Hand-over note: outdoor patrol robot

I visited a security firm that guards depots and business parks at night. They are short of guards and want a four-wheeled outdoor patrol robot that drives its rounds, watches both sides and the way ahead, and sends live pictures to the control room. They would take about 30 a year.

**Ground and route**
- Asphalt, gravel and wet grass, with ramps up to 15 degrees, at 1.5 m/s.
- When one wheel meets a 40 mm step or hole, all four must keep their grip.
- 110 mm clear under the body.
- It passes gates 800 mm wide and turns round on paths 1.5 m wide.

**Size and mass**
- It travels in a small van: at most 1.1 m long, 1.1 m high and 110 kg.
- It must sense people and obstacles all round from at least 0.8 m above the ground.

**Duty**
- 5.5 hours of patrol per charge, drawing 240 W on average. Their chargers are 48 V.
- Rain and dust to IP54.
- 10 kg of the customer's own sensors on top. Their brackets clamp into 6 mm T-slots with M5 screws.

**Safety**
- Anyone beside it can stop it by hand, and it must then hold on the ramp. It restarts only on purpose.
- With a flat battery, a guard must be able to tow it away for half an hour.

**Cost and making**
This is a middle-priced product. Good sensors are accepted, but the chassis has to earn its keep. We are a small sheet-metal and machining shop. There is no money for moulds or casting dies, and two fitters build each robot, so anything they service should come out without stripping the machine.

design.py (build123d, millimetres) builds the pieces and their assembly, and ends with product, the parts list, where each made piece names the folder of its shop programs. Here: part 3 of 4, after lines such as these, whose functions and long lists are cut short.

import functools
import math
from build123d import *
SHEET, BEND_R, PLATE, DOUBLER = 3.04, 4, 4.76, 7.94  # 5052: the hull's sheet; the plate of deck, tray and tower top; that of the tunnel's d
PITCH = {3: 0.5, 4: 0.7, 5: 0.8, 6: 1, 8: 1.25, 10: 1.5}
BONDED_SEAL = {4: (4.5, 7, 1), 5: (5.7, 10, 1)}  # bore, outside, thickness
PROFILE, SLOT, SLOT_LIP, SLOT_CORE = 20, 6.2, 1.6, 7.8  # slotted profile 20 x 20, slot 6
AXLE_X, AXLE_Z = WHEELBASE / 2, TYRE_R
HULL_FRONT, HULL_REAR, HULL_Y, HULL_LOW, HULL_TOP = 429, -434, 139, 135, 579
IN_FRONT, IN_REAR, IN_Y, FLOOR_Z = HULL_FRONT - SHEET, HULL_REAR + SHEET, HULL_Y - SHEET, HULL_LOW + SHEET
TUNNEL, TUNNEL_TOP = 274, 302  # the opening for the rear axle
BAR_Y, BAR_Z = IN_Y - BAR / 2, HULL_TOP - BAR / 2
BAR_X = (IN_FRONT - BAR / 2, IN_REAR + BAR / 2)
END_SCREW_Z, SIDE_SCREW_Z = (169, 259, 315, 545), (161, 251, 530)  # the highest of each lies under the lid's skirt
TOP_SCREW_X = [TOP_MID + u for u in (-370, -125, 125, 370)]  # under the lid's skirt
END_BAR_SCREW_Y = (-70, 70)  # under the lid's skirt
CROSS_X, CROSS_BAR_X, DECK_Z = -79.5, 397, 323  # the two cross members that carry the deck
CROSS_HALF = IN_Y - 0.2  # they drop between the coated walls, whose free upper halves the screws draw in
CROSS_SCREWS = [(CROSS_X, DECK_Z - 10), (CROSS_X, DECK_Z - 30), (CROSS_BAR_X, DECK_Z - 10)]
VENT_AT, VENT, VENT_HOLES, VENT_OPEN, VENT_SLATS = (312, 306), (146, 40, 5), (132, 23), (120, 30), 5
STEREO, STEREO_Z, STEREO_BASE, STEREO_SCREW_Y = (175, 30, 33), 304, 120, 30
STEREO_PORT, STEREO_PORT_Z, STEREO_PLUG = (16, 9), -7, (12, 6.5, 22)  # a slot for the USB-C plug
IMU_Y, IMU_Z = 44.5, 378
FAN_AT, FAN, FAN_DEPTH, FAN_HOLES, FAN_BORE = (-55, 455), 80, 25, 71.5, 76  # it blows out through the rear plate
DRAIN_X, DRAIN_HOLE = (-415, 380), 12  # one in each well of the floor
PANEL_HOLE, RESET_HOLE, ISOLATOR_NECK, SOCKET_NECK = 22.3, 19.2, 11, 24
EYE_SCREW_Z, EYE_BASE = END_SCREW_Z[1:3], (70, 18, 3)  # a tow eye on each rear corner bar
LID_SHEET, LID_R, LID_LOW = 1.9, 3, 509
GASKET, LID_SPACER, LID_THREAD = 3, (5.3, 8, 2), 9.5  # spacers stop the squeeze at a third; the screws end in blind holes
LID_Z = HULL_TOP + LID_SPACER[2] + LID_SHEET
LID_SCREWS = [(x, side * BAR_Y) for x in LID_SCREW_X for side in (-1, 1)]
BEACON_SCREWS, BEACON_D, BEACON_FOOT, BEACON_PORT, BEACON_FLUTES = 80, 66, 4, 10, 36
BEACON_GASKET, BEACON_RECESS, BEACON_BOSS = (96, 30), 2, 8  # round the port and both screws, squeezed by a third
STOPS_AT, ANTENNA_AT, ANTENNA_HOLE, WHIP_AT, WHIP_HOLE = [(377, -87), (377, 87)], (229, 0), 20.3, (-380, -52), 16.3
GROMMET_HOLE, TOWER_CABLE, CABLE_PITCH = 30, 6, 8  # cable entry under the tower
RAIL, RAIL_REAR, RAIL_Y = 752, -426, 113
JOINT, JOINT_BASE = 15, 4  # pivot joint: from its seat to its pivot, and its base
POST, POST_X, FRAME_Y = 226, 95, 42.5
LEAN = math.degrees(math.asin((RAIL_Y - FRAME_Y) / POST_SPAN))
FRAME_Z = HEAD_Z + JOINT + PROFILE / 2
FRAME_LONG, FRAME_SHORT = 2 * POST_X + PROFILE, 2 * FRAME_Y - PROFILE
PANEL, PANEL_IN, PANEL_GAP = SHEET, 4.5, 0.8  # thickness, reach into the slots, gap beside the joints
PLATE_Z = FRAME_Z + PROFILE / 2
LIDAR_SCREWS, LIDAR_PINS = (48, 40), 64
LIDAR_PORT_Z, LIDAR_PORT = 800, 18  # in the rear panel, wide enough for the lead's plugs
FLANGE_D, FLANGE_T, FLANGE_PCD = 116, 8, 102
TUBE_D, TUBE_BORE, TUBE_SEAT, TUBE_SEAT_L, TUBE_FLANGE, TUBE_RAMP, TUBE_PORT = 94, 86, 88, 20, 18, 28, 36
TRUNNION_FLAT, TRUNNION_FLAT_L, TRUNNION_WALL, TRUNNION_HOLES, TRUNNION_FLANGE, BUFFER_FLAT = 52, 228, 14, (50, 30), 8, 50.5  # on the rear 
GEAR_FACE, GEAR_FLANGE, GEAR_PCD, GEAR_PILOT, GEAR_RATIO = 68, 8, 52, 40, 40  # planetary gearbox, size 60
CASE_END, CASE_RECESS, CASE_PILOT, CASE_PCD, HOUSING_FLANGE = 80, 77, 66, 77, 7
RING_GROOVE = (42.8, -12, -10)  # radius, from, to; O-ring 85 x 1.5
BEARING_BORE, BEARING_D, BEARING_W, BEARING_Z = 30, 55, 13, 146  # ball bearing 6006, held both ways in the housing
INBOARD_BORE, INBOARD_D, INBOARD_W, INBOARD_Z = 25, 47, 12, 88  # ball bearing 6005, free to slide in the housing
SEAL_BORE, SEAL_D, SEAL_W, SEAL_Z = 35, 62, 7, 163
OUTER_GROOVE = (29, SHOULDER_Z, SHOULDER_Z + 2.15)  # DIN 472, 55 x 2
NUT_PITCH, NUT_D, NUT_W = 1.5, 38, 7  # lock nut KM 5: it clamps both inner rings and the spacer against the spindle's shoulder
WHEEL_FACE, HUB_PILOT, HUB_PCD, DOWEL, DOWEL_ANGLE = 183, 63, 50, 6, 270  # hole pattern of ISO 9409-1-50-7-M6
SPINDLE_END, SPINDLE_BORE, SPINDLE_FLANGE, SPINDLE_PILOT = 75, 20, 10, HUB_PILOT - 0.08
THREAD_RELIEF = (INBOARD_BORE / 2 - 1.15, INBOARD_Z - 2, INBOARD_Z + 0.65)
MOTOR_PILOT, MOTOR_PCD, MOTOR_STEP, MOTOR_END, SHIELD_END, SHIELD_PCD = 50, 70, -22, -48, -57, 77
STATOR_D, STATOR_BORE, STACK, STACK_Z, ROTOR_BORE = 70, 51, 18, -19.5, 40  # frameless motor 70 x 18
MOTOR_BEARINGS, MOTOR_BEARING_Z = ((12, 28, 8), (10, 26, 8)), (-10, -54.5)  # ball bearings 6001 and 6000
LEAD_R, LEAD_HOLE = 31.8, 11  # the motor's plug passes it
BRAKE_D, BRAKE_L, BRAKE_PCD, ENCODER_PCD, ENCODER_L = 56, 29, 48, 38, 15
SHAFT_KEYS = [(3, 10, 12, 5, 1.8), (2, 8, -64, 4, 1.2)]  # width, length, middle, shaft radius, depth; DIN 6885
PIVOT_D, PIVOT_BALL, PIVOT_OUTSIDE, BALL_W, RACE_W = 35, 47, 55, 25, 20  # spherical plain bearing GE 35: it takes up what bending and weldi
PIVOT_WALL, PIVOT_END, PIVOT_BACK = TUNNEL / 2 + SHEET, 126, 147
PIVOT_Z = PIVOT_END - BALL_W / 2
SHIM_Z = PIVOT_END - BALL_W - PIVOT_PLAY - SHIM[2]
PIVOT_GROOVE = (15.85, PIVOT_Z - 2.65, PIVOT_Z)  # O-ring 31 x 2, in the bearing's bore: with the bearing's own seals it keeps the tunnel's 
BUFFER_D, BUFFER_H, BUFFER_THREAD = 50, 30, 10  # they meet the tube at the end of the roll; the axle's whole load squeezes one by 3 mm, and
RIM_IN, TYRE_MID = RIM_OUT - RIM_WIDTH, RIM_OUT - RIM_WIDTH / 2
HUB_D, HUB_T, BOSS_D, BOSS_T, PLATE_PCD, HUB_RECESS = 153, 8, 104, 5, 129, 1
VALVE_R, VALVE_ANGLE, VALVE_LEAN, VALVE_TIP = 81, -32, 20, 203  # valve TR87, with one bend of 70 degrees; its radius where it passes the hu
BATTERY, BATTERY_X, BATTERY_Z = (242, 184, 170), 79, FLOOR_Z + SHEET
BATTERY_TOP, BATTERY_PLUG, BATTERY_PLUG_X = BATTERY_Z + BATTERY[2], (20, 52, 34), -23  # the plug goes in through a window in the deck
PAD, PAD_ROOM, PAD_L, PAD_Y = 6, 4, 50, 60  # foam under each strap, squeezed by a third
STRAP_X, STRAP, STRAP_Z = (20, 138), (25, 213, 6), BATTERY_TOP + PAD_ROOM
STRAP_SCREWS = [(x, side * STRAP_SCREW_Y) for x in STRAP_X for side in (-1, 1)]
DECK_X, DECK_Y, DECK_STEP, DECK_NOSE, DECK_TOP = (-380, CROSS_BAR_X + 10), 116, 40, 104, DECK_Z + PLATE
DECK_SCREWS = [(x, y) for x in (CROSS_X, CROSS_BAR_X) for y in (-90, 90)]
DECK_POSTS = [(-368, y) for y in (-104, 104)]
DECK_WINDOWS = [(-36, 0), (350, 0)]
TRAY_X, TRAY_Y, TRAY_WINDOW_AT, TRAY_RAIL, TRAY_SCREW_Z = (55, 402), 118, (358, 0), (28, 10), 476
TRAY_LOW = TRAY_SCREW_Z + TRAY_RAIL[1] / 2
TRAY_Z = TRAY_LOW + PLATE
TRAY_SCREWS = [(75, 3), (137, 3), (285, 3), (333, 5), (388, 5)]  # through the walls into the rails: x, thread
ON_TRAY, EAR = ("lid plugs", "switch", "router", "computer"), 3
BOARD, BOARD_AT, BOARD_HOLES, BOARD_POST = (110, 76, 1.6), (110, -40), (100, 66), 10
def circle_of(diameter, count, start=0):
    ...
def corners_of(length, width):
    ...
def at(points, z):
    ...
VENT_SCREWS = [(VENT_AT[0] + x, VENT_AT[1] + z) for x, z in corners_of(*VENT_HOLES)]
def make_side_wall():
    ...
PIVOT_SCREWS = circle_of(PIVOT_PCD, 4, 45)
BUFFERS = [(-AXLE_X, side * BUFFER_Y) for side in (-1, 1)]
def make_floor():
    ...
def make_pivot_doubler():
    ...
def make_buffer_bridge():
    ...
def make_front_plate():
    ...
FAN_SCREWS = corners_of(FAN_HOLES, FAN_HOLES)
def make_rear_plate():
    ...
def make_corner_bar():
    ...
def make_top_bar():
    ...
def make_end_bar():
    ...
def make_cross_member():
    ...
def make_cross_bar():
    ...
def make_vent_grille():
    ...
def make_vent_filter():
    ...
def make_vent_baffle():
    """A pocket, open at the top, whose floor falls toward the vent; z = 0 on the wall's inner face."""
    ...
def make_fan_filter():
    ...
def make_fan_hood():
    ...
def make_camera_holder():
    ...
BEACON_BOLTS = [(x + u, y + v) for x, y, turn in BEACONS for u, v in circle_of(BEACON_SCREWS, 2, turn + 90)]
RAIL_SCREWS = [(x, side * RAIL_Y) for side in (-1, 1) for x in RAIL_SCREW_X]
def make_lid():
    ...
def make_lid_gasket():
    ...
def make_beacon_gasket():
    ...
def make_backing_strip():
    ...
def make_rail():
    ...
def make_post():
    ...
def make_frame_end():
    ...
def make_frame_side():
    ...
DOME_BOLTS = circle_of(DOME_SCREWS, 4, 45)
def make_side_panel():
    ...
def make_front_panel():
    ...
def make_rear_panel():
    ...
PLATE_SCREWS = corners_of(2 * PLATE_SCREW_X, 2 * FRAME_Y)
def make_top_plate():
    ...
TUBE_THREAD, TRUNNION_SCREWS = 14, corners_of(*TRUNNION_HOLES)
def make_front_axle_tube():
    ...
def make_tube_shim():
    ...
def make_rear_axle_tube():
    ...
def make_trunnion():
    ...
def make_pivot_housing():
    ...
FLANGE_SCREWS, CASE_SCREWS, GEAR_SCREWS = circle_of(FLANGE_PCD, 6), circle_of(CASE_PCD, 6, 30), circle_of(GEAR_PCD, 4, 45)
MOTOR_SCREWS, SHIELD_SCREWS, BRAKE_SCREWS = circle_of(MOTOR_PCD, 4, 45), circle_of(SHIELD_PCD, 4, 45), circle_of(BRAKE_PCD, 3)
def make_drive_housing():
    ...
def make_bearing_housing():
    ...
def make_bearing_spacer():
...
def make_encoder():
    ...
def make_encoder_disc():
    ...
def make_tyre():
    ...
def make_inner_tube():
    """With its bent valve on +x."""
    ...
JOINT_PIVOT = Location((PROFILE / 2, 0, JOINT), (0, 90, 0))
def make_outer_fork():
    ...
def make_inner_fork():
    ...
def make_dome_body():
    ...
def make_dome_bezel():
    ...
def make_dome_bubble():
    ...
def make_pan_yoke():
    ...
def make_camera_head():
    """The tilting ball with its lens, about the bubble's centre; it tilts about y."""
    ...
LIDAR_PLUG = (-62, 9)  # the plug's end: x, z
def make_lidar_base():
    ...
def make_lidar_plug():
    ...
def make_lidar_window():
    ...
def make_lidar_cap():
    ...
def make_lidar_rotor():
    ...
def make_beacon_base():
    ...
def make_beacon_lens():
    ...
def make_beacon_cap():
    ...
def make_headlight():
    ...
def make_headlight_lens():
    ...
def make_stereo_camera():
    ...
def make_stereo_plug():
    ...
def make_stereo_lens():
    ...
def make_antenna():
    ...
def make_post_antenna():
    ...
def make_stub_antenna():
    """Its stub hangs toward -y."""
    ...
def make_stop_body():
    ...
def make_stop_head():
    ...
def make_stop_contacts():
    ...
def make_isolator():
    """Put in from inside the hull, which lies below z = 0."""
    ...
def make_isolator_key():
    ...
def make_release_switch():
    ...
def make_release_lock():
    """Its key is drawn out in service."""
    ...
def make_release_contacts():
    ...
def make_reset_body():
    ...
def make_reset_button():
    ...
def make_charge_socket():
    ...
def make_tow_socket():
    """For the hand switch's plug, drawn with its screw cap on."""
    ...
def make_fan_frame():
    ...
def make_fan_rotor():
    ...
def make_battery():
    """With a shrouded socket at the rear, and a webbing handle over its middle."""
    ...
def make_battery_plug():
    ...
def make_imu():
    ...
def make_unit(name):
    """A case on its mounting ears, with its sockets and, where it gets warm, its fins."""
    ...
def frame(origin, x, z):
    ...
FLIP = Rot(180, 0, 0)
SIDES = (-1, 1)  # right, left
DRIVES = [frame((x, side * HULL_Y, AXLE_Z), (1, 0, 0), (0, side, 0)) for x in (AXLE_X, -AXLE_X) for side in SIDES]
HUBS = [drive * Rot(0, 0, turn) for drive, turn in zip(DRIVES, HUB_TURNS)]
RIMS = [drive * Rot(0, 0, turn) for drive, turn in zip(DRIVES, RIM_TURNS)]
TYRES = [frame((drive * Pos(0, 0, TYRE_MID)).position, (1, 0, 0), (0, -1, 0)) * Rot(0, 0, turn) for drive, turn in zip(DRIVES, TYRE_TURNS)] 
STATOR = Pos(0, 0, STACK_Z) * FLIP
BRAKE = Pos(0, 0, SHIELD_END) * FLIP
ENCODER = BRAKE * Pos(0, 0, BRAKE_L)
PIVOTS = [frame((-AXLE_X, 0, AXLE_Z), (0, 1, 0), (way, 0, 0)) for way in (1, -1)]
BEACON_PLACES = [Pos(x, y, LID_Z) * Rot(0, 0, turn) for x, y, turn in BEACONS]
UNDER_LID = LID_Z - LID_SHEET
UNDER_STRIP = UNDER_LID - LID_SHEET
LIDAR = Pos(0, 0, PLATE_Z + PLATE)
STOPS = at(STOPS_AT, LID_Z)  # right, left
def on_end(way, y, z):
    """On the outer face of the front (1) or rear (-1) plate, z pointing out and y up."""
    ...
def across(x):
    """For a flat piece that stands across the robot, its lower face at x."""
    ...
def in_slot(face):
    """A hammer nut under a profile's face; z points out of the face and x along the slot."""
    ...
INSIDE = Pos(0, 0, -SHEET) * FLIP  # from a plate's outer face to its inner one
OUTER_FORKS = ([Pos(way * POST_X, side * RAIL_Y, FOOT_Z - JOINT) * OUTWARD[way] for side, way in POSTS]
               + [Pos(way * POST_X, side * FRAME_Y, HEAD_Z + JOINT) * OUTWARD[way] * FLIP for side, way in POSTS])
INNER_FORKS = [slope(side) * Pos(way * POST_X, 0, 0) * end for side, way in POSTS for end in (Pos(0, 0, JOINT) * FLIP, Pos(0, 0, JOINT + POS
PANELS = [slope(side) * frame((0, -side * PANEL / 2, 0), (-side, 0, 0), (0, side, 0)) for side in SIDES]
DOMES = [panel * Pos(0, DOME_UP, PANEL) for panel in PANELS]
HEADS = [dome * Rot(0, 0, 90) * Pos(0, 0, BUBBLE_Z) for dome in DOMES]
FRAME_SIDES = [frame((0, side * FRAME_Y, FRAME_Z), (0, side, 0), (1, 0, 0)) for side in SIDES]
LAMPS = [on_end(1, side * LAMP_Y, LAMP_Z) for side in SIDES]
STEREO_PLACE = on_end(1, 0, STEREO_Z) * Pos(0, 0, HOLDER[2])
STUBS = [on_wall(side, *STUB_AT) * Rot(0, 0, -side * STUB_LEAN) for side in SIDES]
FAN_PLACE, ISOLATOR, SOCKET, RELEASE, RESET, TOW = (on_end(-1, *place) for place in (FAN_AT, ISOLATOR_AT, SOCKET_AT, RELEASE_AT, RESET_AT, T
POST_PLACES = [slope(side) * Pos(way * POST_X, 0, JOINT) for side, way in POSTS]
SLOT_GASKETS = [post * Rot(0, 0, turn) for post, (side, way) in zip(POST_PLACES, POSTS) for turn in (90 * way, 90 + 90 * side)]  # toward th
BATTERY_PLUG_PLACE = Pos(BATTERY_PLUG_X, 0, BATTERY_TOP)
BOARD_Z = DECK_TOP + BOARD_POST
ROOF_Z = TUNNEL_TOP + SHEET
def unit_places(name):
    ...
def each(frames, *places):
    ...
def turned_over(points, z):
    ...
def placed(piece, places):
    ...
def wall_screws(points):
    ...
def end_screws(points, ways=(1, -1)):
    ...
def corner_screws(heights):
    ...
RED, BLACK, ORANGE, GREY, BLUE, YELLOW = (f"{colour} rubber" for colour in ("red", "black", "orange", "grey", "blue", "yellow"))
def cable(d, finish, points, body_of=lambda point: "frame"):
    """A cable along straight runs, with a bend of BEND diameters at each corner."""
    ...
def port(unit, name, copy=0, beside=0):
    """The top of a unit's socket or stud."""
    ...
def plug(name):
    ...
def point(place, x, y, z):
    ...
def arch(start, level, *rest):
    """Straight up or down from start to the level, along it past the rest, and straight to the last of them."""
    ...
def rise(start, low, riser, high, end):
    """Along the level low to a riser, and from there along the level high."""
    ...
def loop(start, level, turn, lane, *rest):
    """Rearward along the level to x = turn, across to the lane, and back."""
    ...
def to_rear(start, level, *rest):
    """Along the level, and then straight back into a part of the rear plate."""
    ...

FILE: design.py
def drive_cables():
    """Motor, encoder and brake of each drive: a cord draws their plugs through the axle tube's port as the drive goes in, and they come up through the deck."""
    leads = (("motor", "controller", 6, ORANGE, (-LEAD_R, 0, STACK_Z - STACK - 5), 0, 7, 0, 392),
             ("encoder", "controller", 4, GREY, (0, 0, SHIELD_END - BRAKE_L - ENCODER_L), 7, 6, -7, 382),
             ("brake", "release relay", 3, BLACK, (19, 0, SHIELD_END - BRAKE_L), -7, 5, 7, 388))
    for axle, riser, copy in ((AXLE_X, 340, 1), (-AXLE_X, -54, 0)):
        for side, name in zip(SIDES, ("right", "left")):
            for what, unit, d, finish, (x, _, z), up, lane, ahead, level in leads:
                end = port(unit, f"{what} {name}", copy)
                low = [(axle + x, side * (HULL_Y + z), AXLE_Z + up), (axle + x, side * lane, AXLE_Z + up), (riser + ahead, side * lane, AXLE_Z + up)]
                yield cable(d, finish, low + arch((riser + ahead, end.Y, 0), level, end)[1:], lambda p: "rear axle" if p.X < -AXLE_X + PIVOT_END else "frame")


def tower_cables():
    """From the network switch through a service loop of 400 mm, and up through the lid's grommet."""
    def up(name, lane, top):
        return loop(port("switch", name), 552, -170 - 2 * lane, 30 + 2 * lane, (0, lane, top))

    for side, name, dome in zip(SIDES, ("right dome", "left dome"), DOMES):
        lane, end = side * CABLE_PITCH, dome.position
        yield cable(TOWER_CABLE, BLUE, up(name, lane, end.Z - abs(end.Y - lane) * math.tan(math.radians(LEAN))) + [end])
    end, behind = point(LIDAR, LIDAR_PLUG[0], 0, LIDAR_PLUG[1]), -POST_X - 26
    yield cable(TOWER_CABLE, BLACK, up("lidar", 0, LIDAR_PORT_Z) + [(behind, 0, LIDAR_PORT_Z), (behind, 0, end.Z), end])

def harness():
    plus, minus, gauge = (point(BATTERY_PLUG_PLACE, 0, y, BATTERY_PLUG[2]) for y in (16, -16, 0))
    isolator_in, isolator_out = (point(ISOLATOR, x, 0, -SHEET - 42) for x in (-13, 13))
    charge_plus, charge_minus, pilot = (point(SOCKET, x, y, -24) for x, y in ((-4, 0), (4, 0), (0, 6)))
    release_in, release_out, release_signal = (point(RELEASE, x, y, -45) for x, y in ((7.5, -14), (7.5, 14), (-7.5, 14)))
    reset = point(RESET, 0, 0, -30)
    lamps = [point(lamp, 0, 0, -16) for lamp in LAMPS]
    stubs = [point(stub, 0, 0, -10) for stub in STUBS]
    front_beacon, rear_beacon = (point(beacon, 0, 0, BEACON_RECESS) for beacon in BEACON_PLACES)
    feeds = [Vector(*ANTENNA_AT, LID_Z - 14) + (0, y) for y in (-5, 0, 5)]
    button = point(STOPS[1], -10.5, 0, -31)
    stereo, imu = point(STEREO_PLACE, 0, STEREO_PORT_Z, -STEREO_PLUG[2]), Vector(IN_FRONT - 22, 20, IMU_Z)
    return [
        *drive_cables(), *tower_cables(),
        # 48 V
        cable(7, RED, arch(plus, 382, port("fuse", "in"))),
        cable(7, BLACK, arch(minus, 376, port("minus bar", "battery"))),
        cable(7, RED, arch(port("fuse", "out", beside=-2), isolator_in.Z, (isolator_in.X + 60, isolator_in.Y, 0))[:-1] + [isolator_in]),
        cable(7, RED, [isolator_out, (port("contactor", "in").X, isolator_out.Y, isolator_out.Z), port("contactor", "in", beside=2)]),
        cable(7, RED, arch(port("contactor", "out", beside=2), 418, port("contactor", "in", 1, 2))),
        cable(5, RED, arch(port("contactor", "out", 1, -2.5), 410, port("controller", "plus", beside=1.5))),
        cable(5, RED, arch(port("contactor", "out", 1, 2.5), 408, port("controller", "plus", 1))),
        cable(3, RED, arch(port("contactor", "in", 1, -3.5), 446, port("precharge", "in"))),
        cable(3, RED, arch(port("precharge", "out"), 374, port("controller", "plus", beside=-3))),
        cable(5, BLACK, arch(port("minus bar", "rear"), 382, port("controller", "minus"))),
        cable(5, BLACK, arch(port("minus bar", "front"), 398, (200, -96), port("controller", "minus", 1))),
        cable(4, RED, arch(port("contactor", "in", beside=-3.5), 406, (-321, 30), port("branch fuses", "converters in"))),
        cable(4, RED, arch(port("branch fuses", "converters out"), 390, port("converter 12", "plus", beside=2))),
        cable(4, RED, arch(port("converter 12", "plus", beside=-2), 430, port("converter 24", "plus"))),
        cable(4, BLACK, arch(port("minus bar", "converters"), 390, port("converter 12", "minus", beside=-2))),
        cable(4, BLACK, arch(port("converter 12", "minus", beside=2), 382, port("converter 24", "minus"))),
        # Brake resistor, two cores
        cable(6, ORANGE, arch(port("controller", "chopper", 1), 386, port("brake resistor", "leads"))),
        # Charging
        cable(4, RED, arch(port("fuse", "out", beside=3.5), 380, port("branch fuses", "charge in"))),
        cable(4, RED, arch(port("branch fuses", "charge out"), 380, (-330, 96), port("charge diode", "out"))),
        cable(4, RED, arch(port("charge diode", "in"), charge_plus.Z, (-385, charge_plus.Y, 0))[:-1] + [charge_plus]),
        cable(4, BLACK, arch(port("minus bar", "charger"), charge_minus.Z, (-174, -96), (-378, charge_minus.Y, 0))[:-1] + [charge_minus]),
        # 24 V and 12 V, two cores each
        cable(5, GREY, arch(port("converter 24", "board"), 412, (-20, -30), plug("supply"))),
        cable(5, GREY, rise(port("converter 24", "switch"), 474, (30, -96), 542, port("switch", "supply"))),
        cable(5, GREY, rise(port("converter 12", "computer"), 444, (36, -34), 564, port("computer", "supply"))),
        cable(4, GREY, rise(port("converter 12", "router"), 482, (30, 92), 542, port("router", "supply"))),
        cable(3, BLACK, arch(plug("fan"), 419, (-20, -76), (-370, -31, 0))[:-1] + [point(FAN_PLACE * INSIDE, -24, 36, FAN_DEPTH)]),
        cable(4, BLACK, rise(plug("rear beacon"), 434, (44, -20), 536, port("lid plugs", "rear beacon"))),
        cable(4, BLACK, rise(plug("front beacon"), 400, (40, -40), 542, port("lid plugs", "front beacon"))),
        *[cable(4, BLACK, arch(plug(name), level, (310, -70), (360, side * 54, lamp.Z + 40)) + [(385, lamp.Y, lamp.Z), lamp])
          for side, name, level, lamp in zip(SIDES, ("right lamp", "left lamp"), (368, 404), lamps)],
        # Brakes: from the controllers, or from the backup supply through the key switch
        *[cable(5, BLACK, arch(port("controller", "brakes", k), level, port("release relay", "controller", k))) for k, level in enumerate((402, 394))],
        cable(4, GREY, arch(port("converter 24", "backup"), 428, (-92, -2), port("backup", "in"))),
        cable(4, GREY, to_rear(port("backup", "out"), 446, (-320, 20), release_in)),
        cable(4, GREY, to_rear(port("release relay", "backup", beside=-2.5), 436, (-320, 12), release_out)),
        cable(4, GREY, arch(port("release relay", "backup", beside=2.5), 420, port("release relay", "backup", 1))),
        cable(3, GREY, [point(RELEASE, 7.5, -20, -41), point(TOW, 7.5, 0, -41), point(TOW, 7.5, 0, -20)]),  # to the hand switch and back
        # Stop circuit
        cable(4, YELLOW, rise(port("relay", "button"), 466, (48, 24), 536, port("lid plugs", "button"))),
        cable(4, YELLOW, [point(STOPS[k], x, 0, -31) for k, x in ((0, 10.5), (0, 25), (1, 25), (1, 10.5))]),  # from button to button, under the lid
        cable(5, YELLOW, arch(port("relay", "first contactor"), 438, (-250, 84), port("contactor", "coil and mirror"))),
        cable(5, YELLOW, arch(port("relay", "second contactor"), 444, (-190, 62), port("contactor", "coil and mirror", 1))),
        cable(3, YELLOW, arch(port("relay", "precharge"), 462, (-120, 70), port("precharge", "coil"))),
        cable(4, YELLOW, arch(port("relay", "rear enable"), 418, (-60, -30), port("controller", "enable"))),
        cable(4, YELLOW, arch(port("relay", "front enable"), 418, port("controller", "enable", 1))),
        cable(4, YELLOW, arch(plug("relay"), 430, port("relay", "board"))),
        cable(4, YELLOW, arch(port("relay", "reset"), reset.Z, (-340, reset.Y, 0))[:-1] + [reset]),
        cable(3, YELLOW, to_rear(port("relay", "release"), 456, (-320, 30), release_signal)),
        cable(3, YELLOW, to_rear(port("relay", "pilot"), 472, (-340, 100), pilot)),
        # Data
        cable(4, BLUE, rise(port("computer", "board"), 552, (356, -56), 442, plug("bus"))),
        cable(4, BLUE, rise(port("computer", "bus"), 552, (345, -36), 424, port("controller", "bus in", 1))),
        cable(4, BLUE, arch(port("controller", "bus out", 1), 398, (-82, 8), port("controller", "bus in"))),
        cable(4, BLUE, arch(port("controller", "bus out"), 420, gauge)),
        cable(4, BLACK, arch(port("computer", "stereo"), 552, (372, 0, stereo.Z)) + [stereo]),
        cable(4, BLACK, arch(port("computer", "imu"), 552, (374, imu.Y, imu.Z)) + [imu]),
        cable(5, BLUE, arch(port("switch", "computer"), 555, port("computer", "switch"))),
        cable(5, BLUE, arch(port("switch", "router"), 540, (132, 2), port("router", "switch"))),
        *[cable(3, BLACK, arch(port("router", name), level, (stub.X, side * 40, stub.Z)) + [stub])
          for side, name, level, stub in zip(SIDES, ("right stub", "left stub"), (552, 534), stubs)],
        # To the lid, each with its slack
        cable(4, YELLOW, loop(port("lid plugs", "from button"), button.Z, 20, 60, (320, button.Y, 0))[:-1] + [button]),
        cable(4, BLACK, loop(port("lid plugs", "from front beacon"), 571, 20, -90, front_beacon)),
        cable(4, BLACK, arch(port("lid plugs", "from rear beacon"), 558, (-326, -94), rear_beacon)),
        cable(3, BLACK, arch(port("router", "post"), 540, (WHIP_AT[0], 90), (*WHIP_AT, LID_Z - 12))),
        cable(3, BLACK, loop(port("router", "dome GNSS"), 546, -12, 72, feeds[2])),
        cable(3, BLACK, loop(port("router", "dome LTE"), 558, -12, 80, feeds[1])),
        cable(3, BLACK, loop(port("router", "dome Wi-Fi"), 540, -16, 96, feeds[0])),
    ]


if __name__ == "__main__":
    assembly = Compound(children=[
        *placed(make_floor(), [Location()]),  # Floor
        *placed(make_side_wall(), [frame((0, y, 0), (1, 0, 0), (0, -1, 0)) for y in (-IN_Y, HULL_Y)]),  # Side wall
        *placed(make_pivot_doubler(), [frame((-AXLE_X + way * TUNNEL / 2, 0, AXLE_Z), (0, -way, 0), (-way, 0, 0)) for way in (1, -1)]),  # Pivot doubler
        *placed(make_buffer_bridge(), [Pos(-AXLE_X, 0, ROOF_Z)]),  # Buffer bridge
        *placed(make_front_plate(), [across(IN_FRONT)]),  # Front plate
        *placed(make_rear_plate(), [across(HULL_REAR)]),  # Rear plate
        *placed(make_corner_bar(), [Pos(x, side * BAR_Y) for side in SIDES for x in BAR_X]),  # Corner bar
        *placed(make_top_bar(), [frame((0, side * BAR_Y, BAR_Z), (0, 0, 1), (1, 0, 0)) for side in SIDES]),  # Top bar
        *placed(make_end_bar(), [frame((x, 0, BAR_Z), (1, 0, 0), (0, 1, 0)) for x in BAR_X]),  # End bar
        *placed(make_cross_member(), [frame((CROSS_X, CROSS_HALF, DECK_Z - PROFILE), (1, 0, 0), (0, -1, 0))]),  # Cross member
        *placed(make_cross_bar(), [frame((CROSS_BAR_X, CROSS_HALF, DECK_Z - PROFILE / 2), (1, 0, 0), (0, -1, 0))]),  # Cross bar
        *placed(make_screw("button", 5, 12), wall_screws([(x, z) for x in BAR_X for z in SIDE_SCREW_Z])),  # Corner screw, thread lock
        *placed(make_screw("button", 5, 12), wall_screws([(x, BAR_Z) for x in TOP_SCREW_X])),  # Top bar screw, thread lock
        *placed(make_screw("button", 5, 12), wall_screws(CROSS_SCREWS)),  # Cross screw, thread lock
        *placed(make_screw("button", 5, 12), end_screws(corner_screws(END_SCREW_Z), [1]) + end_screws(corner_screws(END_SCREW_Z[::3]), [-1])),  # End plate screw, thread lock
        *placed(make_tow_eye(), end_screws(corner_screws([sum(EYE_SCREW_Z) / 2]), [-1])),  # Tow eye
        *placed(make_screw("button", 5, 16), each(end_screws(corner_screws(EYE_SCREW_Z), [-1]), Pos(0, 0, EYE_BASE[2]))),  # Tow eye screw, thread lock
        *placed(make_screw("button", 5, 12), end_screws([(y, BAR_Z) for y in END_BAR_SCREW_Y])),  # End bar screw, thread lock
        *placed(make_grommet(DRAIN_HOLE, 0, SHEET, 1.5), [Pos(x, 0, HULL_LOW) * FLIP for x in DRAIN_X]),  # Drain valve
        *placed(make_vent_grille(), wall_screws([VENT_AT])),  # Vent grille
        *placed(make_vent_filter(), wall_screws([VENT_AT])),  # Vent filter
        *placed(make_vent_baffle(), each(wall_screws([VENT_AT]), INSIDE * Rot(0, 0, 180))),  # Vent baffle
        *placed(make_insert(3), each(wall_screws(VENT_SCREWS), Pos(0, 0, -SHEET))),  # Baffle insert
        *placed(make_screw("button", 3, 12), each(wall_screws(VENT_SCREWS), Pos(0, 0, VENT[2]))),  # Grille screw, thread lock
        *placed(make_stub_antenna(), STUBS),  # Stub antenna
        *placed(make_nut(8, 11, 2.5), each(STUBS, INSIDE)),  # Stub antenna nut

        *placed(make_front_axle_tube(), [frame((AXLE_X, 0, AXLE_Z), (1, 0, 0), (0, 1, 0))]),  # Front axle tube
        *placed(make_tube_shim(), each(DRIVES[:2], INSIDE)),  # Tube shim
        *placed(make_rear_axle_tube(), [frame((-AXLE_X, 0, AXLE_Z), (1, 0, 0), (0, 1, 0))]),  # Rear axle tube
        *placed(make_trunnion(), PIVOTS),  # Trunnion
        *placed(make_screw("cap", 6, 16), each(PIVOTS, *at(TRUNNION_SCREWS, TRUNNION_FLAT + TRUNNION_FLANGE))),  # Trunnion screw, thread lock
        *placed(make_pivot_shim(), each(PIVOTS, Pos(0, 0, SHIM_Z))),  # Pivot shim
        *placed(make_o_ring(PIVOT_GROOVE, PIVOT_D, 2), each(PIVOTS, Pos(0, 0, sum(PIVOT_GROOVE[1:]) / 2))),  # Pivot O-ring
        *placed(make_pivot_housing(), PIVOTS),  # Pivot housing
        *placed(make_pivot_ball(), each(PIVOTS, Pos(0, 0, PIVOT_Z))),  # Pivot bearing inner
        *placed(make_pivot_race(), each(PIVOTS, Pos(0, 0, PIVOT_Z))),  # Pivot bearing outer
        *placed(make_screw("cap", 6, 20), each(PIVOTS, *at(PIVOT_SCREWS, PIVOT_BACK))),  # Pivot screw, thread lock
        *placed(make_buffer(), at(BUFFERS, TUNNEL_TOP)),  # Roll buffer
        *placed(make_screw("button", 10, 20), at(BUFFERS, ROOF_Z + DOUBLER)),  # Buffer screw, thread lock

        *placed(make_drive_housing(), DRIVES),  # Drive housing
        *placed(make_o_ring(RING_GROOVE, TUBE_SEAT, 1.5), each(DRIVES, Pos(0, 0, sum(RING_GROOVE[1:]) / 2))),  # Drive O-ring
        *placed(make_screw("cap", 6, 20), each(DRIVES, *at(FLANGE_SCREWS, FLANGE_T))),  # Drive screw, thread lock
        *placed(make_gearbox_housing(), DRIVES),  # Gearbox housing
        *placed(make_gearbox_input(), DRIVES),  # Gearbox input
        *placed(make_gearbox_output(), HUBS),  # Gearbox output
        *placed(make_screw("sunk", 5, 16), each(DRIVES, *at(GEAR_SCREWS, CASE_RECESS))),  # Gearbox screw, thread lock
        *placed(make_motor_housing(), DRIVES),  # Motor housing
        *placed(make_screw("cap", 4, 16), each(DRIVES, *at(MOTOR_SCREWS, GEAR_FLANGE))),  # Motor screw, thread lock
        *placed(make_stator(), each(DRIVES, STATOR)),  # Motor stator
        *placed(make_windings(), each(DRIVES, STATOR)),  # Motor windings
        *placed(make_hall_board(), each(DRIVES, STATOR)),  # Motor Hall board
        *placed(make_rotor(), each(DRIVES, STATOR)),  # Motor rotor
        *placed(make_rotor_shaft(), DRIVES),  # Rotor shaft
        *placed(make_key(*SHAFT_KEYS[0][:2]), each(DRIVES, key_place(*SHAFT_KEYS[0]).location)),  # Input key
        *placed(make_key(*SHAFT_KEYS[1][:2]), each(DRIVES, key_place(*SHAFT_KEYS[1]).location)),  # Brake key
        *placed(make_inner_ring(*MOTOR_BEARINGS[0]), each(DRIVES, Pos(0, 0, MOTOR_BEARING_Z[0]))),  # Front motor bearing inner
        *placed(make_outer_ring(*MOTOR_BEARINGS[0]), each(DRIVES, Pos(0, 0, MOTOR_BEARING_Z[0]))),  # Front motor bearing outer
        *placed(make_inner_ring(*MOTOR_BEARINGS[1]), each(DRIVES, Pos(0, 0, MOTOR_BEARING_Z[1]))),  # Rear motor bearing inner
        *placed(make_outer_ring(*MOTOR_BEARINGS[1]), each(DRIVES, Pos(0, 0, MOTOR_BEARING_Z[1]))),  # Rear motor bearing outer
        *placed(make_end_shield(), DRIVES),  # End shield
        *placed(make_screw("cap", 3, 16), each(DRIVES, *turned_over(SHIELD_SCREWS, SHIELD_END))),  # Shield screw, thread lock
        *placed(make_brake_body(), each(DRIVES, BRAKE)),  # Brake body
        *placed(make_brake_disc(), each(DRIVES, BRAKE)),  # Brake disc
        *placed(make_screw("cap", 3, 35), each(each(DRIVES, BRAKE), *at(BRAKE_SCREWS, BRAKE_L))),  # Brake screw, thread lock
        *placed(make_encoder(), each(DRIVES, ENCODER)),  # Encoder
        *placed(make_encoder_disc(), each(DRIVES, ENCODER)),  # Encoder disc
        *placed(make_screw("cap", 3, 8), each(each(DRIVES, ENCODER), *at(ENCODER_SCREWS, 2.5))),  # Encoder screw
        *placed(make_bearing_housing(), DRIVES),  # Bearing housing
        *placed(make_screw("cap", 5, 16), each(DRIVES, *at(CASE_SCREWS, CASE_END + HOUSING_FLANGE))),  # Bearing housing screw, thread lock
        *placed(make_inner_ring(BEARING_BORE, BEARING_D, BEARING_W), each(DRIVES, Pos(0, 0, BEARING_Z))),  # Wheel bearing inner
        *placed(make_outer_ring(BEARING_BORE, BEARING_D, BEARING_W), each(DRIVES, Pos(0, 0, BEARING_Z))),  # Wheel bearing outer
        *placed(make_inner_ring(INBOARD_BORE, INBOARD_D, INBOARD_W), each(DRIVES, Pos(0, 0, INBOARD_Z))),  # Inboard bearing inner
        *placed(make_outer_ring(INBOARD_BORE, INBOARD_D, INBOARD_W), each(DRIVES, Pos(0, 0, INBOARD_Z))),  # Inboard bearing outer
        *placed(make_bearing_spacer(), DRIVES),  # Bearing spacer
        *placed(make_circlip(2 * OUTER_GROOVE[0], 48, 2), each(DRIVES, Pos(0, 0, OUTER_GROOVE[1]))),  # Housing circlip
        *placed(make_shaft_seal(), each(DRIVES, Pos(0, 0, SEAL_Z + SEAL_W) * FLIP)),  # Shaft seal
        *placed(make_spindle(), HUBS),  # Spindle
        *placed(make_spindle_nut(), each(HUBS, Pos(0, 0, INBOARD_Z - NUT_W))),  # Spindle nut, thread lock
        *placed(make_dowel(), each(HUBS, Pos(*DOWEL_AT, WHEEL_FACE - DOWEL_IN))),  # Hub dowel

        *placed(make_hub_plate(), HUBS),  # Hub plate
        *placed(make_screw("sunk", 6, 20), each(HUBS, *at(HUB_SCREWS, WHEEL_FACE + HUB_T + BOSS_T - HUB_RECESS))),  # Hub screw, thread lock
        *placed(make_rim_disc(), RIMS),  # Rim disc
        *placed(make_screw("sunk", 8, 20), each(RIMS, *at(PLATE_BOLTS, WHEEL_FACE + HUB_T))),  # Wheel screw, thread lock
        *placed(make_rim_barrel(), RIMS),  # Rim barrel
        *placed(make_screw("sunk", 5, 16), each(RIMS, *at(DISC_SCREWS, WHEEL_FACE))),  # Rim screw, thread lock
        *placed(make_tyre(), TYRES),  # Tyre
        *placed(make_inner_tube(), each(RIMS, Pos(0, 0, TYRE_MID) * Rot(0, 0, VALVE_ANGLE))),  # Inner tube

        *placed(make_battery_cradle(), [Pos(BATTERY_X, 0, FLOOR_Z)]),  # Battery cradle
        *placed(make_strap_post(), at(STRAP_SCREWS, BATTERY_Z)),  # Strap post
        *placed(make_screw("button", 5, 16), turned_over(STRAP_SCREWS, HULL_LOW)),  # Cradle screw, thread lock
        *placed(make_battery(), [Pos(BATTERY_X, 0, BATTERY_Z)]),  # Battery
        *placed(make_battery_plug(), [BATTERY_PLUG_PLACE]),  # Battery plug
        *placed(make_battery_pad(), [Pos(x, side * PAD_Y, BATTERY_TOP) for x in STRAP_X for side in SIDES]),  # Battery pad
        *placed(make_battery_strap(), [Pos(x, 0, STRAP_Z) for x in STRAP_X]),  # Battery strap
        *placed(make_screw("sunk", 5, 16), at(STRAP_SCREWS, STRAP_Z + STRAP[2])),  # Strap screw, thread lock
        *placed(make_deck(), [Pos(0, 0, DECK_Z)]),  # Deck
        *placed(make_edging(), at(DECK_WINDOWS, DECK_Z) + at([TRAY_WINDOW_AT], TRAY_LOW)),  # Edging
        *placed(make_standoff(5, 8, DECK_Z - ROOF_Z, 10), at(DECK_POSTS, ROOF_Z)),  # Deck standoff
        *placed(make_nut(5, 8, 4.7, 6.2), turned_over(DECK_POSTS, TUNNEL_TOP)),  # Deck standoff nut
        *placed(make_hammer_nut(), [in_slot(p * Rot(0, 0, 90)) for p in at(DECK_SCREWS, DECK_Z)]),  # Deck slot nut
        *placed(make_screw("button", 5, 10), at(DECK_SCREWS + DECK_POSTS, DECK_TOP)),  # Deck screw, thread lock
        *placed(make_unit("controller"), unit_places("controller")),  # Motor controller
        *placed(make_unit("contactor"), unit_places("contactor")),  # Contactor
        *placed(make_unit("precharge"), unit_places("precharge")),  # Precharge unit
        *placed(make_unit("fuse"), unit_places("fuse")),  # Main fuse
        *placed(make_unit("branch fuses"), unit_places("branch fuses")),  # Branch fuses
        *placed(make_unit("charge diode"), unit_places("charge diode")),  # Charge diode
        *placed(make_unit("minus bar"), unit_places("minus bar")),  # Minus bar
        *placed(make_unit("converter 24"), unit_places("converter 24")),  # Converter 24 V
        *placed(make_unit("converter 12"), unit_places("converter 12")),  # Converter 12 V
        *placed(make_unit("relay"), unit_places("relay")),  # Safety relay
        *placed(make_unit("backup"), unit_places("backup")),  # Backup supply
        *placed(make_unit("release relay"), unit_places("release relay")),  # Release relay
        *placed(make_unit("brake resistor"), unit_places("brake resistor")),  # Brake resistor
        *placed(make_screw("button", 4, 8), at(unit_screws(False), DECK_TOP + EAR)),  # Deck unit screw, thread lock
        *placed(make_standoff(3, 5.5, BOARD_POST, 6), at(BOARD_SCREWS, DECK_TOP)),  # Board standoff
        *placed(make_main_board(), [Pos(*BOARD_AT, BOARD_Z)]),  # Main board
        *placed(make_screw("button", 3, 6), at(BOARD_SCREWS, BOARD_Z + BOARD[2])),  # Board screw, thread lock
        *placed(make_tray_rail(), [frame((0, side * TRAY_RAIL_Y, TRAY_SCREW_Z), (0, side, 0), (1, 0, 0)) for side in SIDES]),  # Tray rail
        *placed(make_screw("button", 3, 8), wall_screws([(x, TRAY_SCREW_Z) for x, d in TRAY_SCREWS if d == 3])),  # Small tray screw, thread lock
        *placed(make_screw("button", 5, 12), wall_screws([(x, TRAY_SCREW_Z) for x, d in TRAY_SCREWS if d == 5])),  # Tray screw, thread lock
        *placed(make_tray(), [Pos(0, 0, TRAY_LOW)]),  # Tray
        *placed(make_screw("button", 4, 12), at(TRAY_BOLTS, TRAY_Z)),  # Tray plate screw, thread lock
        *placed(make_unit("switch"), unit_places("switch")),  # Network switch
        *placed(make_unit("router"), unit_places("router")),  # Router
        *placed(make_unit("computer"), unit_places("computer")),  # Computer
        *placed(make_unit("lid plugs"), unit_places("lid plugs")),  # Lid plug block
        *placed(make_screw("button", 4, 8), at(unit_screws(True), TRAY_Z + EAR)),  # Tray unit screw, thread lock

        *placed(make_headlight(), LAMPS),  # Headlight
        *placed(make_headlight_lens(), LAMPS),  # Headlight lens
        *placed(make_nut(20, 24, 5), each(LAMPS, INSIDE)),  # Headlight nut
        *placed(make_camera_holder(), [on_end(1, 0, STEREO_Z)]),  # Camera holder
        *placed(make_stereo_camera(), [STEREO_PLACE]),  # Stereo camera
        *placed(make_stereo_lens(), each([STEREO_PLACE], *at(circle_of(STEREO_BASE, 2), STEREO[2]))),  # Stereo lens
        *placed(make_stereo_plug(), [STEREO_PLACE * Pos(0, STEREO_PORT_Z)]),  # Stereo camera plug
        *placed(make_screw("button", 3, 12), [on_end(1, side * STEREO_SCREW_Y, STEREO_Z) * INSIDE for side in SIDES]),  # Stereo camera screw, thread lock
        *placed(make_imu(), [on_end(1, 0, IMU_Z) * INSIDE]),  # Inertial sensor
        *placed(make_screw("button", 3, 8), [on_end(1, side * IMU_Y, IMU_Z) for side in SIDES]),  # Inertial sensor screw, thread lock
        *placed(make_fan_hood(), [FAN_PLACE]),  # Fan hood
        *placed(make_insert(4), each([FAN_PLACE], *turned_over(FAN_SCREWS, 0))),  # Hood insert
        *placed(make_fan_filter(), [FAN_PLACE]),  # Fan filter
        *placed(make_fan_frame(), [FAN_PLACE * INSIDE]),  # Fan frame
        *placed(make_fan_rotor(), [FAN_PLACE * INSIDE]),  # Fan rotor
        *placed(make_screw("button", 4, 35), each([FAN_PLACE * INSIDE], *at(FAN_SCREWS, FAN_DEPTH))),  # Fan screw, thread lock
        *placed(make_isolator(), [ISOLATOR * Pos(0, 0, -SHEET)]),  # Isolator switch
        *placed(make_isolator_key(), [ISOLATOR * Pos(0, 0, -SHEET)]),  # Isolator key
        *placed(make_charge_socket(), [SOCKET]),  # Charge socket
        *placed(make_socket_cap(), [SOCKET]),  # Charge socket cap
        *placed(make_tow_socket(), [TOW]),  # Tow socket
        *placed(make_release_switch(), [RELEASE]),  # Release switch
        *placed(make_release_lock(), [RELEASE]),  # Release switch lock
        *placed(make_release_contacts(), [RELEASE]),  # Release switch contacts
        *placed(make_reset_body(), [RESET]),  # Reset button body
        *placed(make_reset_button(), [RESET]),  # Reset button
        *placed(make_nut(19, 22, 3), [RESET * INSIDE]),  # Reset button nut
        *placed(make_nut(22, 27, 5), [ISOLATOR, SOCKET * INSIDE, RELEASE * INSIDE, TOW * INSIDE]),  # Panel nut

        *placed(make_lid_gasket(), [Pos(0, 0, HULL_TOP)]),  # Lid gasket
        *placed(make_ring(*LID_SPACER), at(LID_SCREWS, HULL_TOP)),  # Lid spacer
        *placed(make_lid(), [Location()]),  # Lid
        *placed(make_screw("button", 5, 12), at(LID_SCREWS, LID_Z)),  # Lid screw, thread lock
        *placed(make_cable_entry(), [Pos(0, 0, LID_Z)]),  # Lid grommet
        *placed(make_grommet(BEACON_PORT, 4, LID_SHEET, 1), BEACON_PLACES),  # Beacon grommet
        *placed(make_beacon_gasket(), BEACON_PLACES),  # Beacon gasket
        *placed(make_beacon_base(), BEACON_PLACES),  # Beacon base
        *placed(make_beacon_lens(), BEACON_PLACES),  # Beacon lens
        *placed(make_beacon_cap(), BEACON_PLACES),  # Beacon cap
        *placed(make_ring(*BONDED_SEAL[4]), at(BEACON_BOLTS, LID_Z + BEACON_FOOT)),  # Beacon screw seal
        *placed(make_screw("button", 4, 16), at(BEACON_BOLTS, LID_Z + BEACON_FOOT + BONDED_SEAL[4][2])),  # Beacon screw
        *placed(make_nut(4, 7, 3.2, 5), turned_over(BEACON_BOLTS, UNDER_LID)),  # Beacon nut
        *placed(make_stop_body(), STOPS),  # Emergency stop body
        *placed(make_stop_head(), STOPS),  # Emergency stop head
        *placed(make_stop_contacts(), STOPS),  # Emergency stop contacts
        *placed(make_nut(22, 27, 5), turned_over(STOPS_AT, UNDER_LID)),  # Emergency stop nut
        *placed(make_antenna(), [Pos(*ANTENNA_AT, LID_Z)]),  # Combined antenna
        *placed(make_nut(20, 24, 5), turned_over([ANTENNA_AT], UNDER_LID)),  # Combined antenna nut
        *placed(make_post_antenna(), [Pos(*WHIP_AT, LID_Z)]),  # Post antenna
        *placed(make_nut(16, 19, 4), turned_over([WHIP_AT], UNDER_LID)),  # Post antenna nut

        *placed(make_rail(), [frame((RAIL_REAR, side * RAIL_Y, LID_Z + PROFILE / 2), (0, 1, 0), (1, 0, 0)) for side in SIDES]),  # Rail
        *placed(make_backing_strip(), [Pos(0, side * RAIL_Y, UNDER_STRIP) for side in SIDES]),  # Backing strip
        *placed(make_hammer_nut(), [in_slot(p) for p in turned_over(RAIL_SCREWS, LID_Z)]),  # Rail slot nut
        *placed(make_ring(*BONDED_SEAL[5]), turned_over(RAIL_SCREWS, UNDER_STRIP)),  # Rail screw seal
        *placed(make_screw("button", 5, 10), turned_over(RAIL_SCREWS, UNDER_STRIP - BONDED_SEAL[5][2])),  # Rail screw, thread lock
        *placed(make_end_cap(), [frame((x, side * RAIL_Y, LID_Z + PROFILE / 2), (0, 1, 0), (way, 0, 0)) for side in SIDES for x, way in ((RAIL_REAR, -1), (RAIL_REAR + RAIL, 1))]),  # Rail cap
        *placed(make_outer_fork(), OUTER_FORKS),  # Joint outer fork
        *placed(make_hammer_nut(), [in_slot(p) for p in OUTER_FORKS]),  # Joint slot nut
        *placed(make_screw("button", 5, 8), each(OUTER_FORKS, Pos(0, 0, JOINT_BASE))),  # Joint foot screw, thread lock
        *placed(make_inner_fork(), INNER_FORKS),  # Joint inner fork
        *placed(make_screw("button", 5, 16), each(INNER_FORKS, Pos(0, 0, JOINT_BASE))),  # Post screw, thread lock

        *placed(make_screw("sunk", 5, 20), each(OUTER_FORKS, JOINT_PIVOT)),  # Joint pivot screw, thread lock
        *placed(make_post(), POST_PLACES),  # Post
        *placed(make_slot_gasket(), SLOT_GASKETS),  # Slot gasket
        *placed(make_side_panel(), PANELS),  # Side panel
        *placed(make_front_panel(), [across(POST_X - PANEL / 2)]),  # Front panel
        *placed(make_rear_panel(), [across(-POST_X - PANEL / 2)]),  # Rear panel
        *placed(make_grommet(LIDAR_PORT, TOWER_CABLE, PANEL, 1.5), [frame((-POST_X - PANEL / 2, 0, LIDAR_PORT_Z), (0, 1, 0), (-1, 0, 0))]),  # Panel grommet
        *placed(make_frame_side(), FRAME_SIDES),  # Frame side
        *placed(make_frame_end(), [frame((way * POST_X, -FRAME_SHORT / 2, FRAME_Z), (1, 0, 0), (0, 1, 0)) for way in (1, -1)]),  # Frame end
        *placed(make_screw("button", 5, 25), each(FRAME_SIDES, *[Location((SLOT_CORE / 2, 0, z), (0, 90, 0)) for z in (-POST_X, POST_X)])),  # Frame screw, thread lock
        *placed(make_end_cap(), each(FRAME_SIDES, Pos(0, 0, FRAME_LONG / 2), FLIP * Pos(0, 0, FRAME_LONG / 2))),  # Frame cap
        *placed(make_top_plate(), [Pos(0, 0, PLATE_Z)]),  # Top plate
        *placed(make_hammer_nut(), [in_slot(p) for p in at(PLATE_SCREWS, PLATE_Z)]),  # Plate slot nut
        *placed(make_screw("sunk", 5, 10), at(PLATE_SCREWS, PLATE_Z + PLATE)),  # Top plate screw, thread lock
        *placed(make_lidar_base(), [LIDAR]),  # Lidar base
        *placed(make_lidar_rotor(), [LIDAR]),  # Lidar rotor
        *placed(make_lidar_window(), [LIDAR]),  # Lidar window
        *placed(make_lidar_cap(), [LIDAR]),  # Lidar cap
        *placed(make_lidar_plug(), [LIDAR]),  # Lidar plug
        *placed(make_screw("button", 4, 12), turned_over(corners_of(*LIDAR_SCREWS), PLATE_Z)),  # Lidar screw, thread lock
        *placed(make_dome_body(), DOMES),  # Dome camera body
        *placed(make_dome_bezel(), DOMES),  # Dome camera bezel
        *placed(make_dome_bubble(), DOMES),  # Dome camera window
        *placed(make_pan_yoke(), each(DOMES, Rot(0, 0, 90))),  # Dome camera pan yoke
        *placed(make_camera_head(), HEADS),  # Dome camera head
        *placed(make_screw("button", 4, 10), each(DOMES, *turned_over(DOME_BOLTS, -PANEL))),  # Dome camera screw, thread lock
    ])


    def made(material, finish, **more):
        return {"material": material, "finish": finish, **more}

    def bought(name, material, finish, grams, *threads, **more):
        return {"bought": name, "material": material, "finish": finish, "grams": grams, **({"threads": list(threads)} if threads else {}), **more}

    def thread(male, d, start, end, x=0, y=0, pitch=None):
        return {"male": male, "d": d, "pitch": pitch or PITCH[d], "from": [x, y, start], "to": [x, y, end]}

    def holes(d, points, start, end):
        return [thread(False, d, start, end, x, y) for x, y in points]

    def panel_nut(d, pitch, height, grams, name=None):
        return bought(name or f"lock nut M{d} x {pitch}, nickel-plated brass", "brass", "nickel", grams, thread(False, d, 0, height, pitch=pitch))

    def screws(standard, finish, sizes):
        return {name: {"bought": f"{standard} {size}", "finish": finish} for size, names in sizes.items() for name in names}

    def copies(name, *numbers):
        return [f"{name}-{n}" for n in numbers]

    def first(name, count):
        return copies(name, *range(1, count + 1))

    def share(k, *names):
        """The copies that belong to set k (0, 1, ...); a name with a count has so many in each set."""
        counted = [(name, 1) if isinstance(name, str) else name for name in names]
        return [f"{name}-{k * count + n + 1}" for name, count in counted for n in range(count)]

    ALU, ALU_SHEET, EXTRUSION, STEEL = "aluminium 6061-T6", "aluminium 5052-H32", "aluminium 6063-T6", "alloy steel 42CrMo4"
    BLACK_COAT, BLACK_DYE, BLACK_ANODISED, BRIGHT, WHITE_COAT = "#141416 paint", "#161618 plastic", "black anodised", "aluminium", "#f0f0ee paint"
    MOTOR = "frameless brushless motor 70 x 18, 48 V, 1.25 N m (3.5 peak), 3000 rpm, with Hall sensors"
    GEARBOX = f"planetary gearbox size 60, {GEAR_RATIO}:1, two stages, 50 N m (90 peak), splined shaft 6 x 13 x 16"
    BRAKE_UNIT, ENCODER_UNIT = "spring-applied brake 1 N m, 24 V 9 W, bore 8, with friction flange and encoder holes", "incremental encoder kit, 500 lines, 5 V, bore 8"
    WHEEL_BEARING, TYRE = "ball bearing 6006-2RS, 30 x 55 x 13", "pneumatic tyre 4.80/4.00-8 with inner tube and bent valve TR87, tractor tread, 420 x 122, 230 kg"
    CAMERA = "outdoor PTZ dome camera with pan and tilt motors and encoders, PoE 48 V 13 W, IP66"
    SCANNER = "spinning 3D lidar scanner, 360 degrees, with motor and encoder, PoE 48 V 16 W, IP68"
    BUTTON = "low emergency stop button 22 mm, latching, 2 NC, IP65"
    BEACON, LAMP, STEREO_UNIT = "amber LED beacon 24 V 6 W, IP65", "LED headlight 62 mm, 24 V 6 W, IP67", "stereo camera 175 mm, USB 5 V 2 W, IP66"
    FAN_UNIT, SWITCH, HINGE = "fan 80 mm, 24 V 2.4 W, 64 m3/h, IP55", "low battery isolator switch 48 V 100 A, IP66", "pivot joint for profile 20, slot 6, with clamp screw"
    KEY_SWITCH, RESET_UNIT = "panel key switch 22 mm, 2 positions, maintained, 1 NO + 1 NC, 10 A, IP65", "panel push button 19 mm, momentary, flush, with 24 V lamp, IP65"
    PIVOT_BEARING = "spherical plain bearing GE35-UK-2RS, 35 x 55 x 25, sealed, PTFE lined"
    PACK = "LiFePO4 battery 48 V 30 Ah with BMS protection, thermistor, inner fuse, CAN gauge, handle and touch-proof latching plug"
    SLOT_NUT = bought("hammer nut with leaf spring for profile 20, slot 6, M5, steel", "mild steel", "zinc steel", 1, thread(False, 5, 1.3, -3.1))
    END_CAP = bought("end cap for profile 20 x 20", "PA6", "black plastic", 1.4)

    made_pieces = {
        **{name: made(ALU_SHEET, BLACK_COAT) for name in ("Floor", "Side wall", "Pivot doubler", "Buffer bridge", "Front plate", "Rear plate")},
        **{name: made(ALU_SHEET, BRIGHT) for name in ("Backing strip", "Tube shim", "Battery cradle", "Deck", "Tray")},
        **{name: made(ALU, BRIGHT) for name in ("Corner bar", "Top bar", "End bar", "Tray rail", "Strap post", "Battery strap", "Front axle tube", "Pivot housing", "Motor housing", "End shield",
                                                "Hub plate", "Rim disc")},
        **{name: made(ALU, BLACK_ANODISED) for name in ("Rear axle tube", "Drive housing", "Bearing housing", "Rim barrel")},
        **{name: made(EXTRUSION, BLACK_ANODISED) for name in ("Cross member", "Cross bar", "Rail", "Post", "Frame side", "Frame end")},
        **{name: made("PA12", BLACK_DYE) for name in ("Vent grille", "Vent baffle", "Fan hood", "Camera holder")},
        **{name: made(ALU_SHEET, WHITE_COAT) for name in ("Lid", "Side panel", "Front panel", "Rear panel")},
        **{name: made("foam", "black rubber") for name in ("Lid gasket", "Beacon gasket", "Battery pad", "Vent filter", "Fan filter")},
        "Top plate": made(ALU_SHEET, BLACK_ANODISED), "Trunnion": made("aluminium 7075-T6", "grey anodised"), "Bearing spacer": made("steel C45", "zinc steel"),
        "Spindle": made(STEEL, "zinc steel", threads=[thread(True, INBOARD_BORE, SPINDLE_END, THREAD_RELIEF[1], pitch=NUT_PITCH)]),
        "Rotor shaft": made(STEEL, "zinc steel"), "Main board": made("FR4", "green plastic"),
    }
    pieces = {
        **{name: {"folder": name.lower().replace(" ", "_"), **piece} for name, piece in made_pieces.items()},
        **screws("ISO7380", "stainless steel", {
            "M3x6": ["Board screw, thread lock"], "M3x8": ["Small tray screw, thread lock", "Inertial sensor screw, thread lock"],
            "M3x12": ["Stereo camera screw, thread lock", "Grille screw, thread lock"],
            "M4x8": ["Deck unit screw, thread lock", "Tray unit screw, thread lock"], "M4x10": ["Dome camera screw, thread lock"], "M4x12": ["Lidar screw, thread lock", "Tray plate screw, thread lock"],
            "M4x16": ["Beacon screw"], "M4x35": ["Fan screw, thread lock"], "M5x8": ["Joint foot screw, thread lock"], "M5x10": ["Rail screw, thread lock", "Deck screw, thread lock"],
            "M5x12": ["Corner screw, thread lock", "Top bar screw, thread lock", "Cross screw, thread lock", "End plate screw, thread lock", "End bar screw, thread lock",
                      "Tray screw, thread lock", "Lid screw, thread lock"],
            "M5x16": ["Post screw, thread lock", "Cradle screw, thread lock", "Tow eye screw, thread lock"], "M5x25": ["Frame screw, thread lock"], "M10x20": ["Buffer screw, thread lock"]}),
        **screws("ISO4762", "stainless steel", {
            "M3x8": ["Encoder screw"], "M3x16": ["Shield screw, thread lock"], "M3x35": ["Brake screw, thread lock"], "M4x16": ["Motor screw, thread lock"],
            "M5x16": ["Bearing housing screw, thread lock"],
            "M6x16": ["Trunnion screw, thread lock"], "M6x20": ["Drive screw, thread lock", "Pivot screw, thread lock"]}),
        **screws("ISO10642", "stainless steel", {
            "M5x10": ["Top plate screw, thread lock"], "M5x16": ["Rim screw, thread lock", "Strap screw, thread lock"], "M5x20": ["Joint pivot screw, thread lock"],
            "M6x20": ["Hub screw, thread lock"], "M8x20": ["Wheel screw, thread lock"]}),
        **screws("ISO10642", "zinc steel", {"M5x16 10.9": ["Gearbox screw, thread lock"]}),  # their clamp carries the wheel's torque by friction
        **screws("ISO10511", "stainless steel", {"M4": ["Beacon nut"], "M5": ["Deck standoff nut"]}),
        **screws("INSERT", "brass", {"M3x4": ["Baffle insert"], "M4x6": ["Hood insert"]}),
        **{name: SLOT_NUT for name in ("Deck slot nut", "Rail slot nut", "Joint slot nut", "Plate slot nut")},
        "Rail cap": END_CAP, "Frame cap": END_CAP,
        "Joint outer fork": bought(HINGE, "zinc", "zinc steel", 19, {"male": False, "d": 5, "pitch": 0.8, "from": [-7, 0, JOINT], "to": [-10, 0, JOINT]}),
        "Joint inner fork": bought(HINGE + ", inner half", "zinc", "zinc steel", 16),
        "Deck standoff": bought("steel spacer M5 x 18 with stud", "mild steel", "zinc steel", 7.5, thread(True, 5, 0, -10), thread(False, 5, DECK_Z - ROOF_Z, DECK_Z - ROOF_Z - 10)),
        "Board standoff": bought("brass spacer M3 x 10 with stud", "brass", "brass", 2.2, thread(True, 3, 0, -6), thread(False, 3, BOARD_POST, BOARD_POST - 6)),
        "Roll buffer": bought("rubber stop buffer 50 x 30, 55 Shore A, tapped M10", "rubber", "black rubber", 105, thread(False, 10, 0, -BUFFER_THREAD)),
        "Tow eye": bought("pad eye 70 x 18, wire 6, stainless steel, 200 kg", "stainless steel 304", "stainless steel", 38),
        "Pivot bearing inner": bought(PIVOT_BEARING, "bearing steel", "steel", 120), "Pivot bearing outer": bought(PIVOT_BEARING, "bearing steel", "steel", 110),
        "Pivot shim": bought("shim ring 35 x 45 x 1, steel, DIN 988", "steel strip, cold rolled", "steel", 4.9), "Pivot O-ring": {"bought": "ORING 31x2"},
        "Lid spacer": bought("spacer ring 5.3 x 8 x 2, stainless steel", "stainless steel 304", "stainless steel", 0.4),
        "Rail screw seal": bought("bonded seal M5, 5.7 x 10 x 1, nitrile", "stainless steel with a nitrile lip", "stainless steel", 0.4),
        "Beacon screw seal": bought("bonded seal M4, 4.5 x 7 x 1, nitrile", "stainless steel with a nitrile lip", "stainless steel", 0.2),
        "Slot gasket": bought(f"EPDM rubber panel gasket for profile 20, slot 6, for 3 mm panels, cut to {POST}", "rubber EPDM", "black rubber", 7, flexible=True),
        "Drain valve": bought("rubber slit drain valve for a 12 mm hole in a 3 mm panel", "rubber", "black rubber", 1.5, flexible=True),
        "Edging": bought("rubber edge trim for 5 mm plate, cut to 365", "rubber", "black rubber", 7, flexible=True),
        "Charge socket cap": bought("rubber dust cap with tether and tab for a 24 mm socket", "rubber", "black rubber", 4),
        "Beacon grommet": bought("slit rubber grommet for a 10 mm hole, 10 x 4, 2 mm panel", "rubber", "black rubber", 0.8, flexible=True),
        "Lid grommet": bought("slit rubber cable entry grommet for a 30 mm hole in a 2 mm panel, three cables of 6 mm, IP65", "rubber", "black rubber", 6, flexible=True),
        "Panel grommet": bought("slit rubber grommet for an 18 mm hole, 18 x 6, 3 mm panel", "rubber", "black rubber", 2.5, flexible=True),

        "Motor stator": bought(MOTOR, "laminated silicon steel", "steel", 160.6), "Motor windings": bought(MOTOR, "copper, potted", "copper", 110),
        "Motor Hall board": bought(MOTOR, "FR4", "green plastic", 3), "Motor rotor": bought(MOTOR, "steel with magnets", "nickel", 112.5),
        "Gearbox housing": bought(GEARBOX, "steel", "blackened steel", 640, *holes(5, GEAR_SCREWS, GEAR_FACE, GEAR_FACE - 9)),
        "Gearbox input": bought(GEARBOX, "steel", "steel", 80), "Gearbox output": bought(GEARBOX, "steel", "steel", 380),
        "Brake body": bought(BRAKE_UNIT, "steel", "blackened steel", 305, *holes(3, ENCODER_SCREWS, BRAKE_L, BRAKE_L - 7)),
        "Brake disc": bought(BRAKE_UNIT, "friction lining", "dark grey plastic", 25),
        "Encoder": bought(ENCODER_UNIT, "PC", "black plastic", 14), "Encoder disc": bought(ENCODER_UNIT, "PA6", "grey plastic", 2),
        "Spindle nut, thread lock": bought("bearing lock nut KM 5, M25 x 1.5", "steel", "steel", 25, thread(False, INBOARD_BORE, 0, NUT_W, pitch=NUT_PITCH)),
        "Input key": bought("parallel key DIN6885 A 3 x 3 x 10, steel C45", "steel C45", "steel", 0.7),
        "Brake key": bought("parallel key DIN6885 A 2 x 2 x 8, steel C45", "steel C45", "steel", 0.2),
        **{f"{which} bearing {ring}": {"bought": f"BEARING {size}"} for which, size in (("Front motor", 6001), ("Rear motor", 6000), ("Inboard", 6005)) for ring in ("inner", "outer")},
        "Wheel bearing inner": bought(WHEEL_BEARING, "bearing steel", "steel", 36), "Wheel bearing outer": bought(WHEEL_BEARING, "bearing steel", "steel", 84),
        "Housing circlip": bought("bore circlip DIN 472 55 x 2, groove 58 x 2.15", "spring steel", "blackened spring steel", 8.3, flexible=True),
        "Shaft seal": bought("rotary shaft seal 35 x 62 x 7, type AS, nbr", "rubber", "black rubber", 26),
        "Drive O-ring": {"bought": "ORING 85x1.5"}, "Hub dowel": {"bought": "ISO2338 6x14"},
        "Tyre": bought(TYRE, "rubber", "black rubber", 2600), "Inner tube": bought(TYRE, "butyl rubber", "black rubber", 380, flexible=True),

        "Battery": bought(PACK, "ABS", "#23324a plastic", 12000), "Battery plug": bought(PACK, "PA6", "black plastic", 70),
        "Motor controller": bought("two-channel brushless motor controller 48 V, 2 x 25 A, CAN, with encoder inputs, safety enable, PWM brake outputs and brake chopper", "aluminium", "#3a3d42 paint",
                                   380),
        "Contactor": bought("DC contactor 48 V 100 A with mirror contact, coil 24 V with suppressor", "PA6", "black plastic", 190),
        "Precharge unit": bought("precharge unit 48 V: resistor 15 ohm 25 W and relay, coil 24 V", "aluminium", BRIGHT, 55),
        "Brake resistor": bought("aluminium-clad brake resistor 4.7 ohm 150 W, with thermal fuse", "aluminium", BRIGHT, 175),
        "Charge diode": bought("ideal diode module 80 V 30 A", "aluminium", BRIGHT, 40),
        "Backup supply": bought("DC backup supply 24 V 60 W with its own LiFePO4 battery of 32 Wh, charger, protection and thermistor", "aluminium", "#3a3d42 paint", 480),
        "Release relay": bought("relay with four changeover contacts of 6 A on its socket, coil 24 V", "PA6", "grey plastic", 85),
        "Lid plug block": bought("block of three keyed plug couplings, four poles, 6 A", "PA6", "grey plastic", 40),
        "Main fuse": bought("fuse holder with fuse 60 A, 58 V", "PA6", "red plastic", 70), "Minus bar": bought("covered bus bar 100 A, five studs", "PA6", "black plastic", 90),
        "Branch fuses": bought("covered holder with two fuses, 10 A and 15 A, 58 V", "PA6", "black plastic", 60),
        "Converter 24 V": bought("DC-DC converter 48 V to 24 V, 150 W, with input fuse", "aluminium", BRIGHT, 300),
        "Converter 12 V": bought("DC-DC converter 48 V to 12 V, 120 W, with input fuse", "aluminium", BRIGHT, 300),
        "Safety relay": bought("configurable two-channel safety relay 24 V, with monitored reset, contactor feedback and timed outputs", "PA6", "yellow plastic", 240),
        "Network switch": bought("five-port PoE Ethernet switch, 24 V in, 60 W", "aluminium", "#3a3d42 paint", 260),
        "Router": bought("mobile router with Wi-Fi and GNSS receiver, six antenna sockets, 12 V 8 W", "aluminium", "#3a3d42 paint", 270),
        "Computer": bought("fanless computer 12 V 45 W with CAN, RS-485, USB and Ethernet", "aluminium", "#3a3d42 paint", 1400),
        "Inertial sensor": bought("inertial measurement unit, USB 5 V 0.5 W", "aluminium", "orange paint", 75, *holes(3, circle_of(2 * IMU_Y, 2), 0, 6)),
        "Fan frame": bought(FAN_UNIT, "PBT-GF30", "black plastic", 55), "Fan rotor": bought(FAN_UNIT, "PBT-GF30", "black plastic", 30),
        "Isolator switch": bought(SWITCH, "PA6", "black plastic", 110, thread(True, 22, 0, ISOLATOR_NECK, pitch=1.5)), "Isolator key": bought(SWITCH, "PA6", "red plastic", 5),
        "Charge socket": bought("charging socket 58 V 20 A, two poles and two pilot contacts, female, M22, IP67", "brass", "nickel", 45, thread(True, 22, 0, -24, pitch=1.5)),
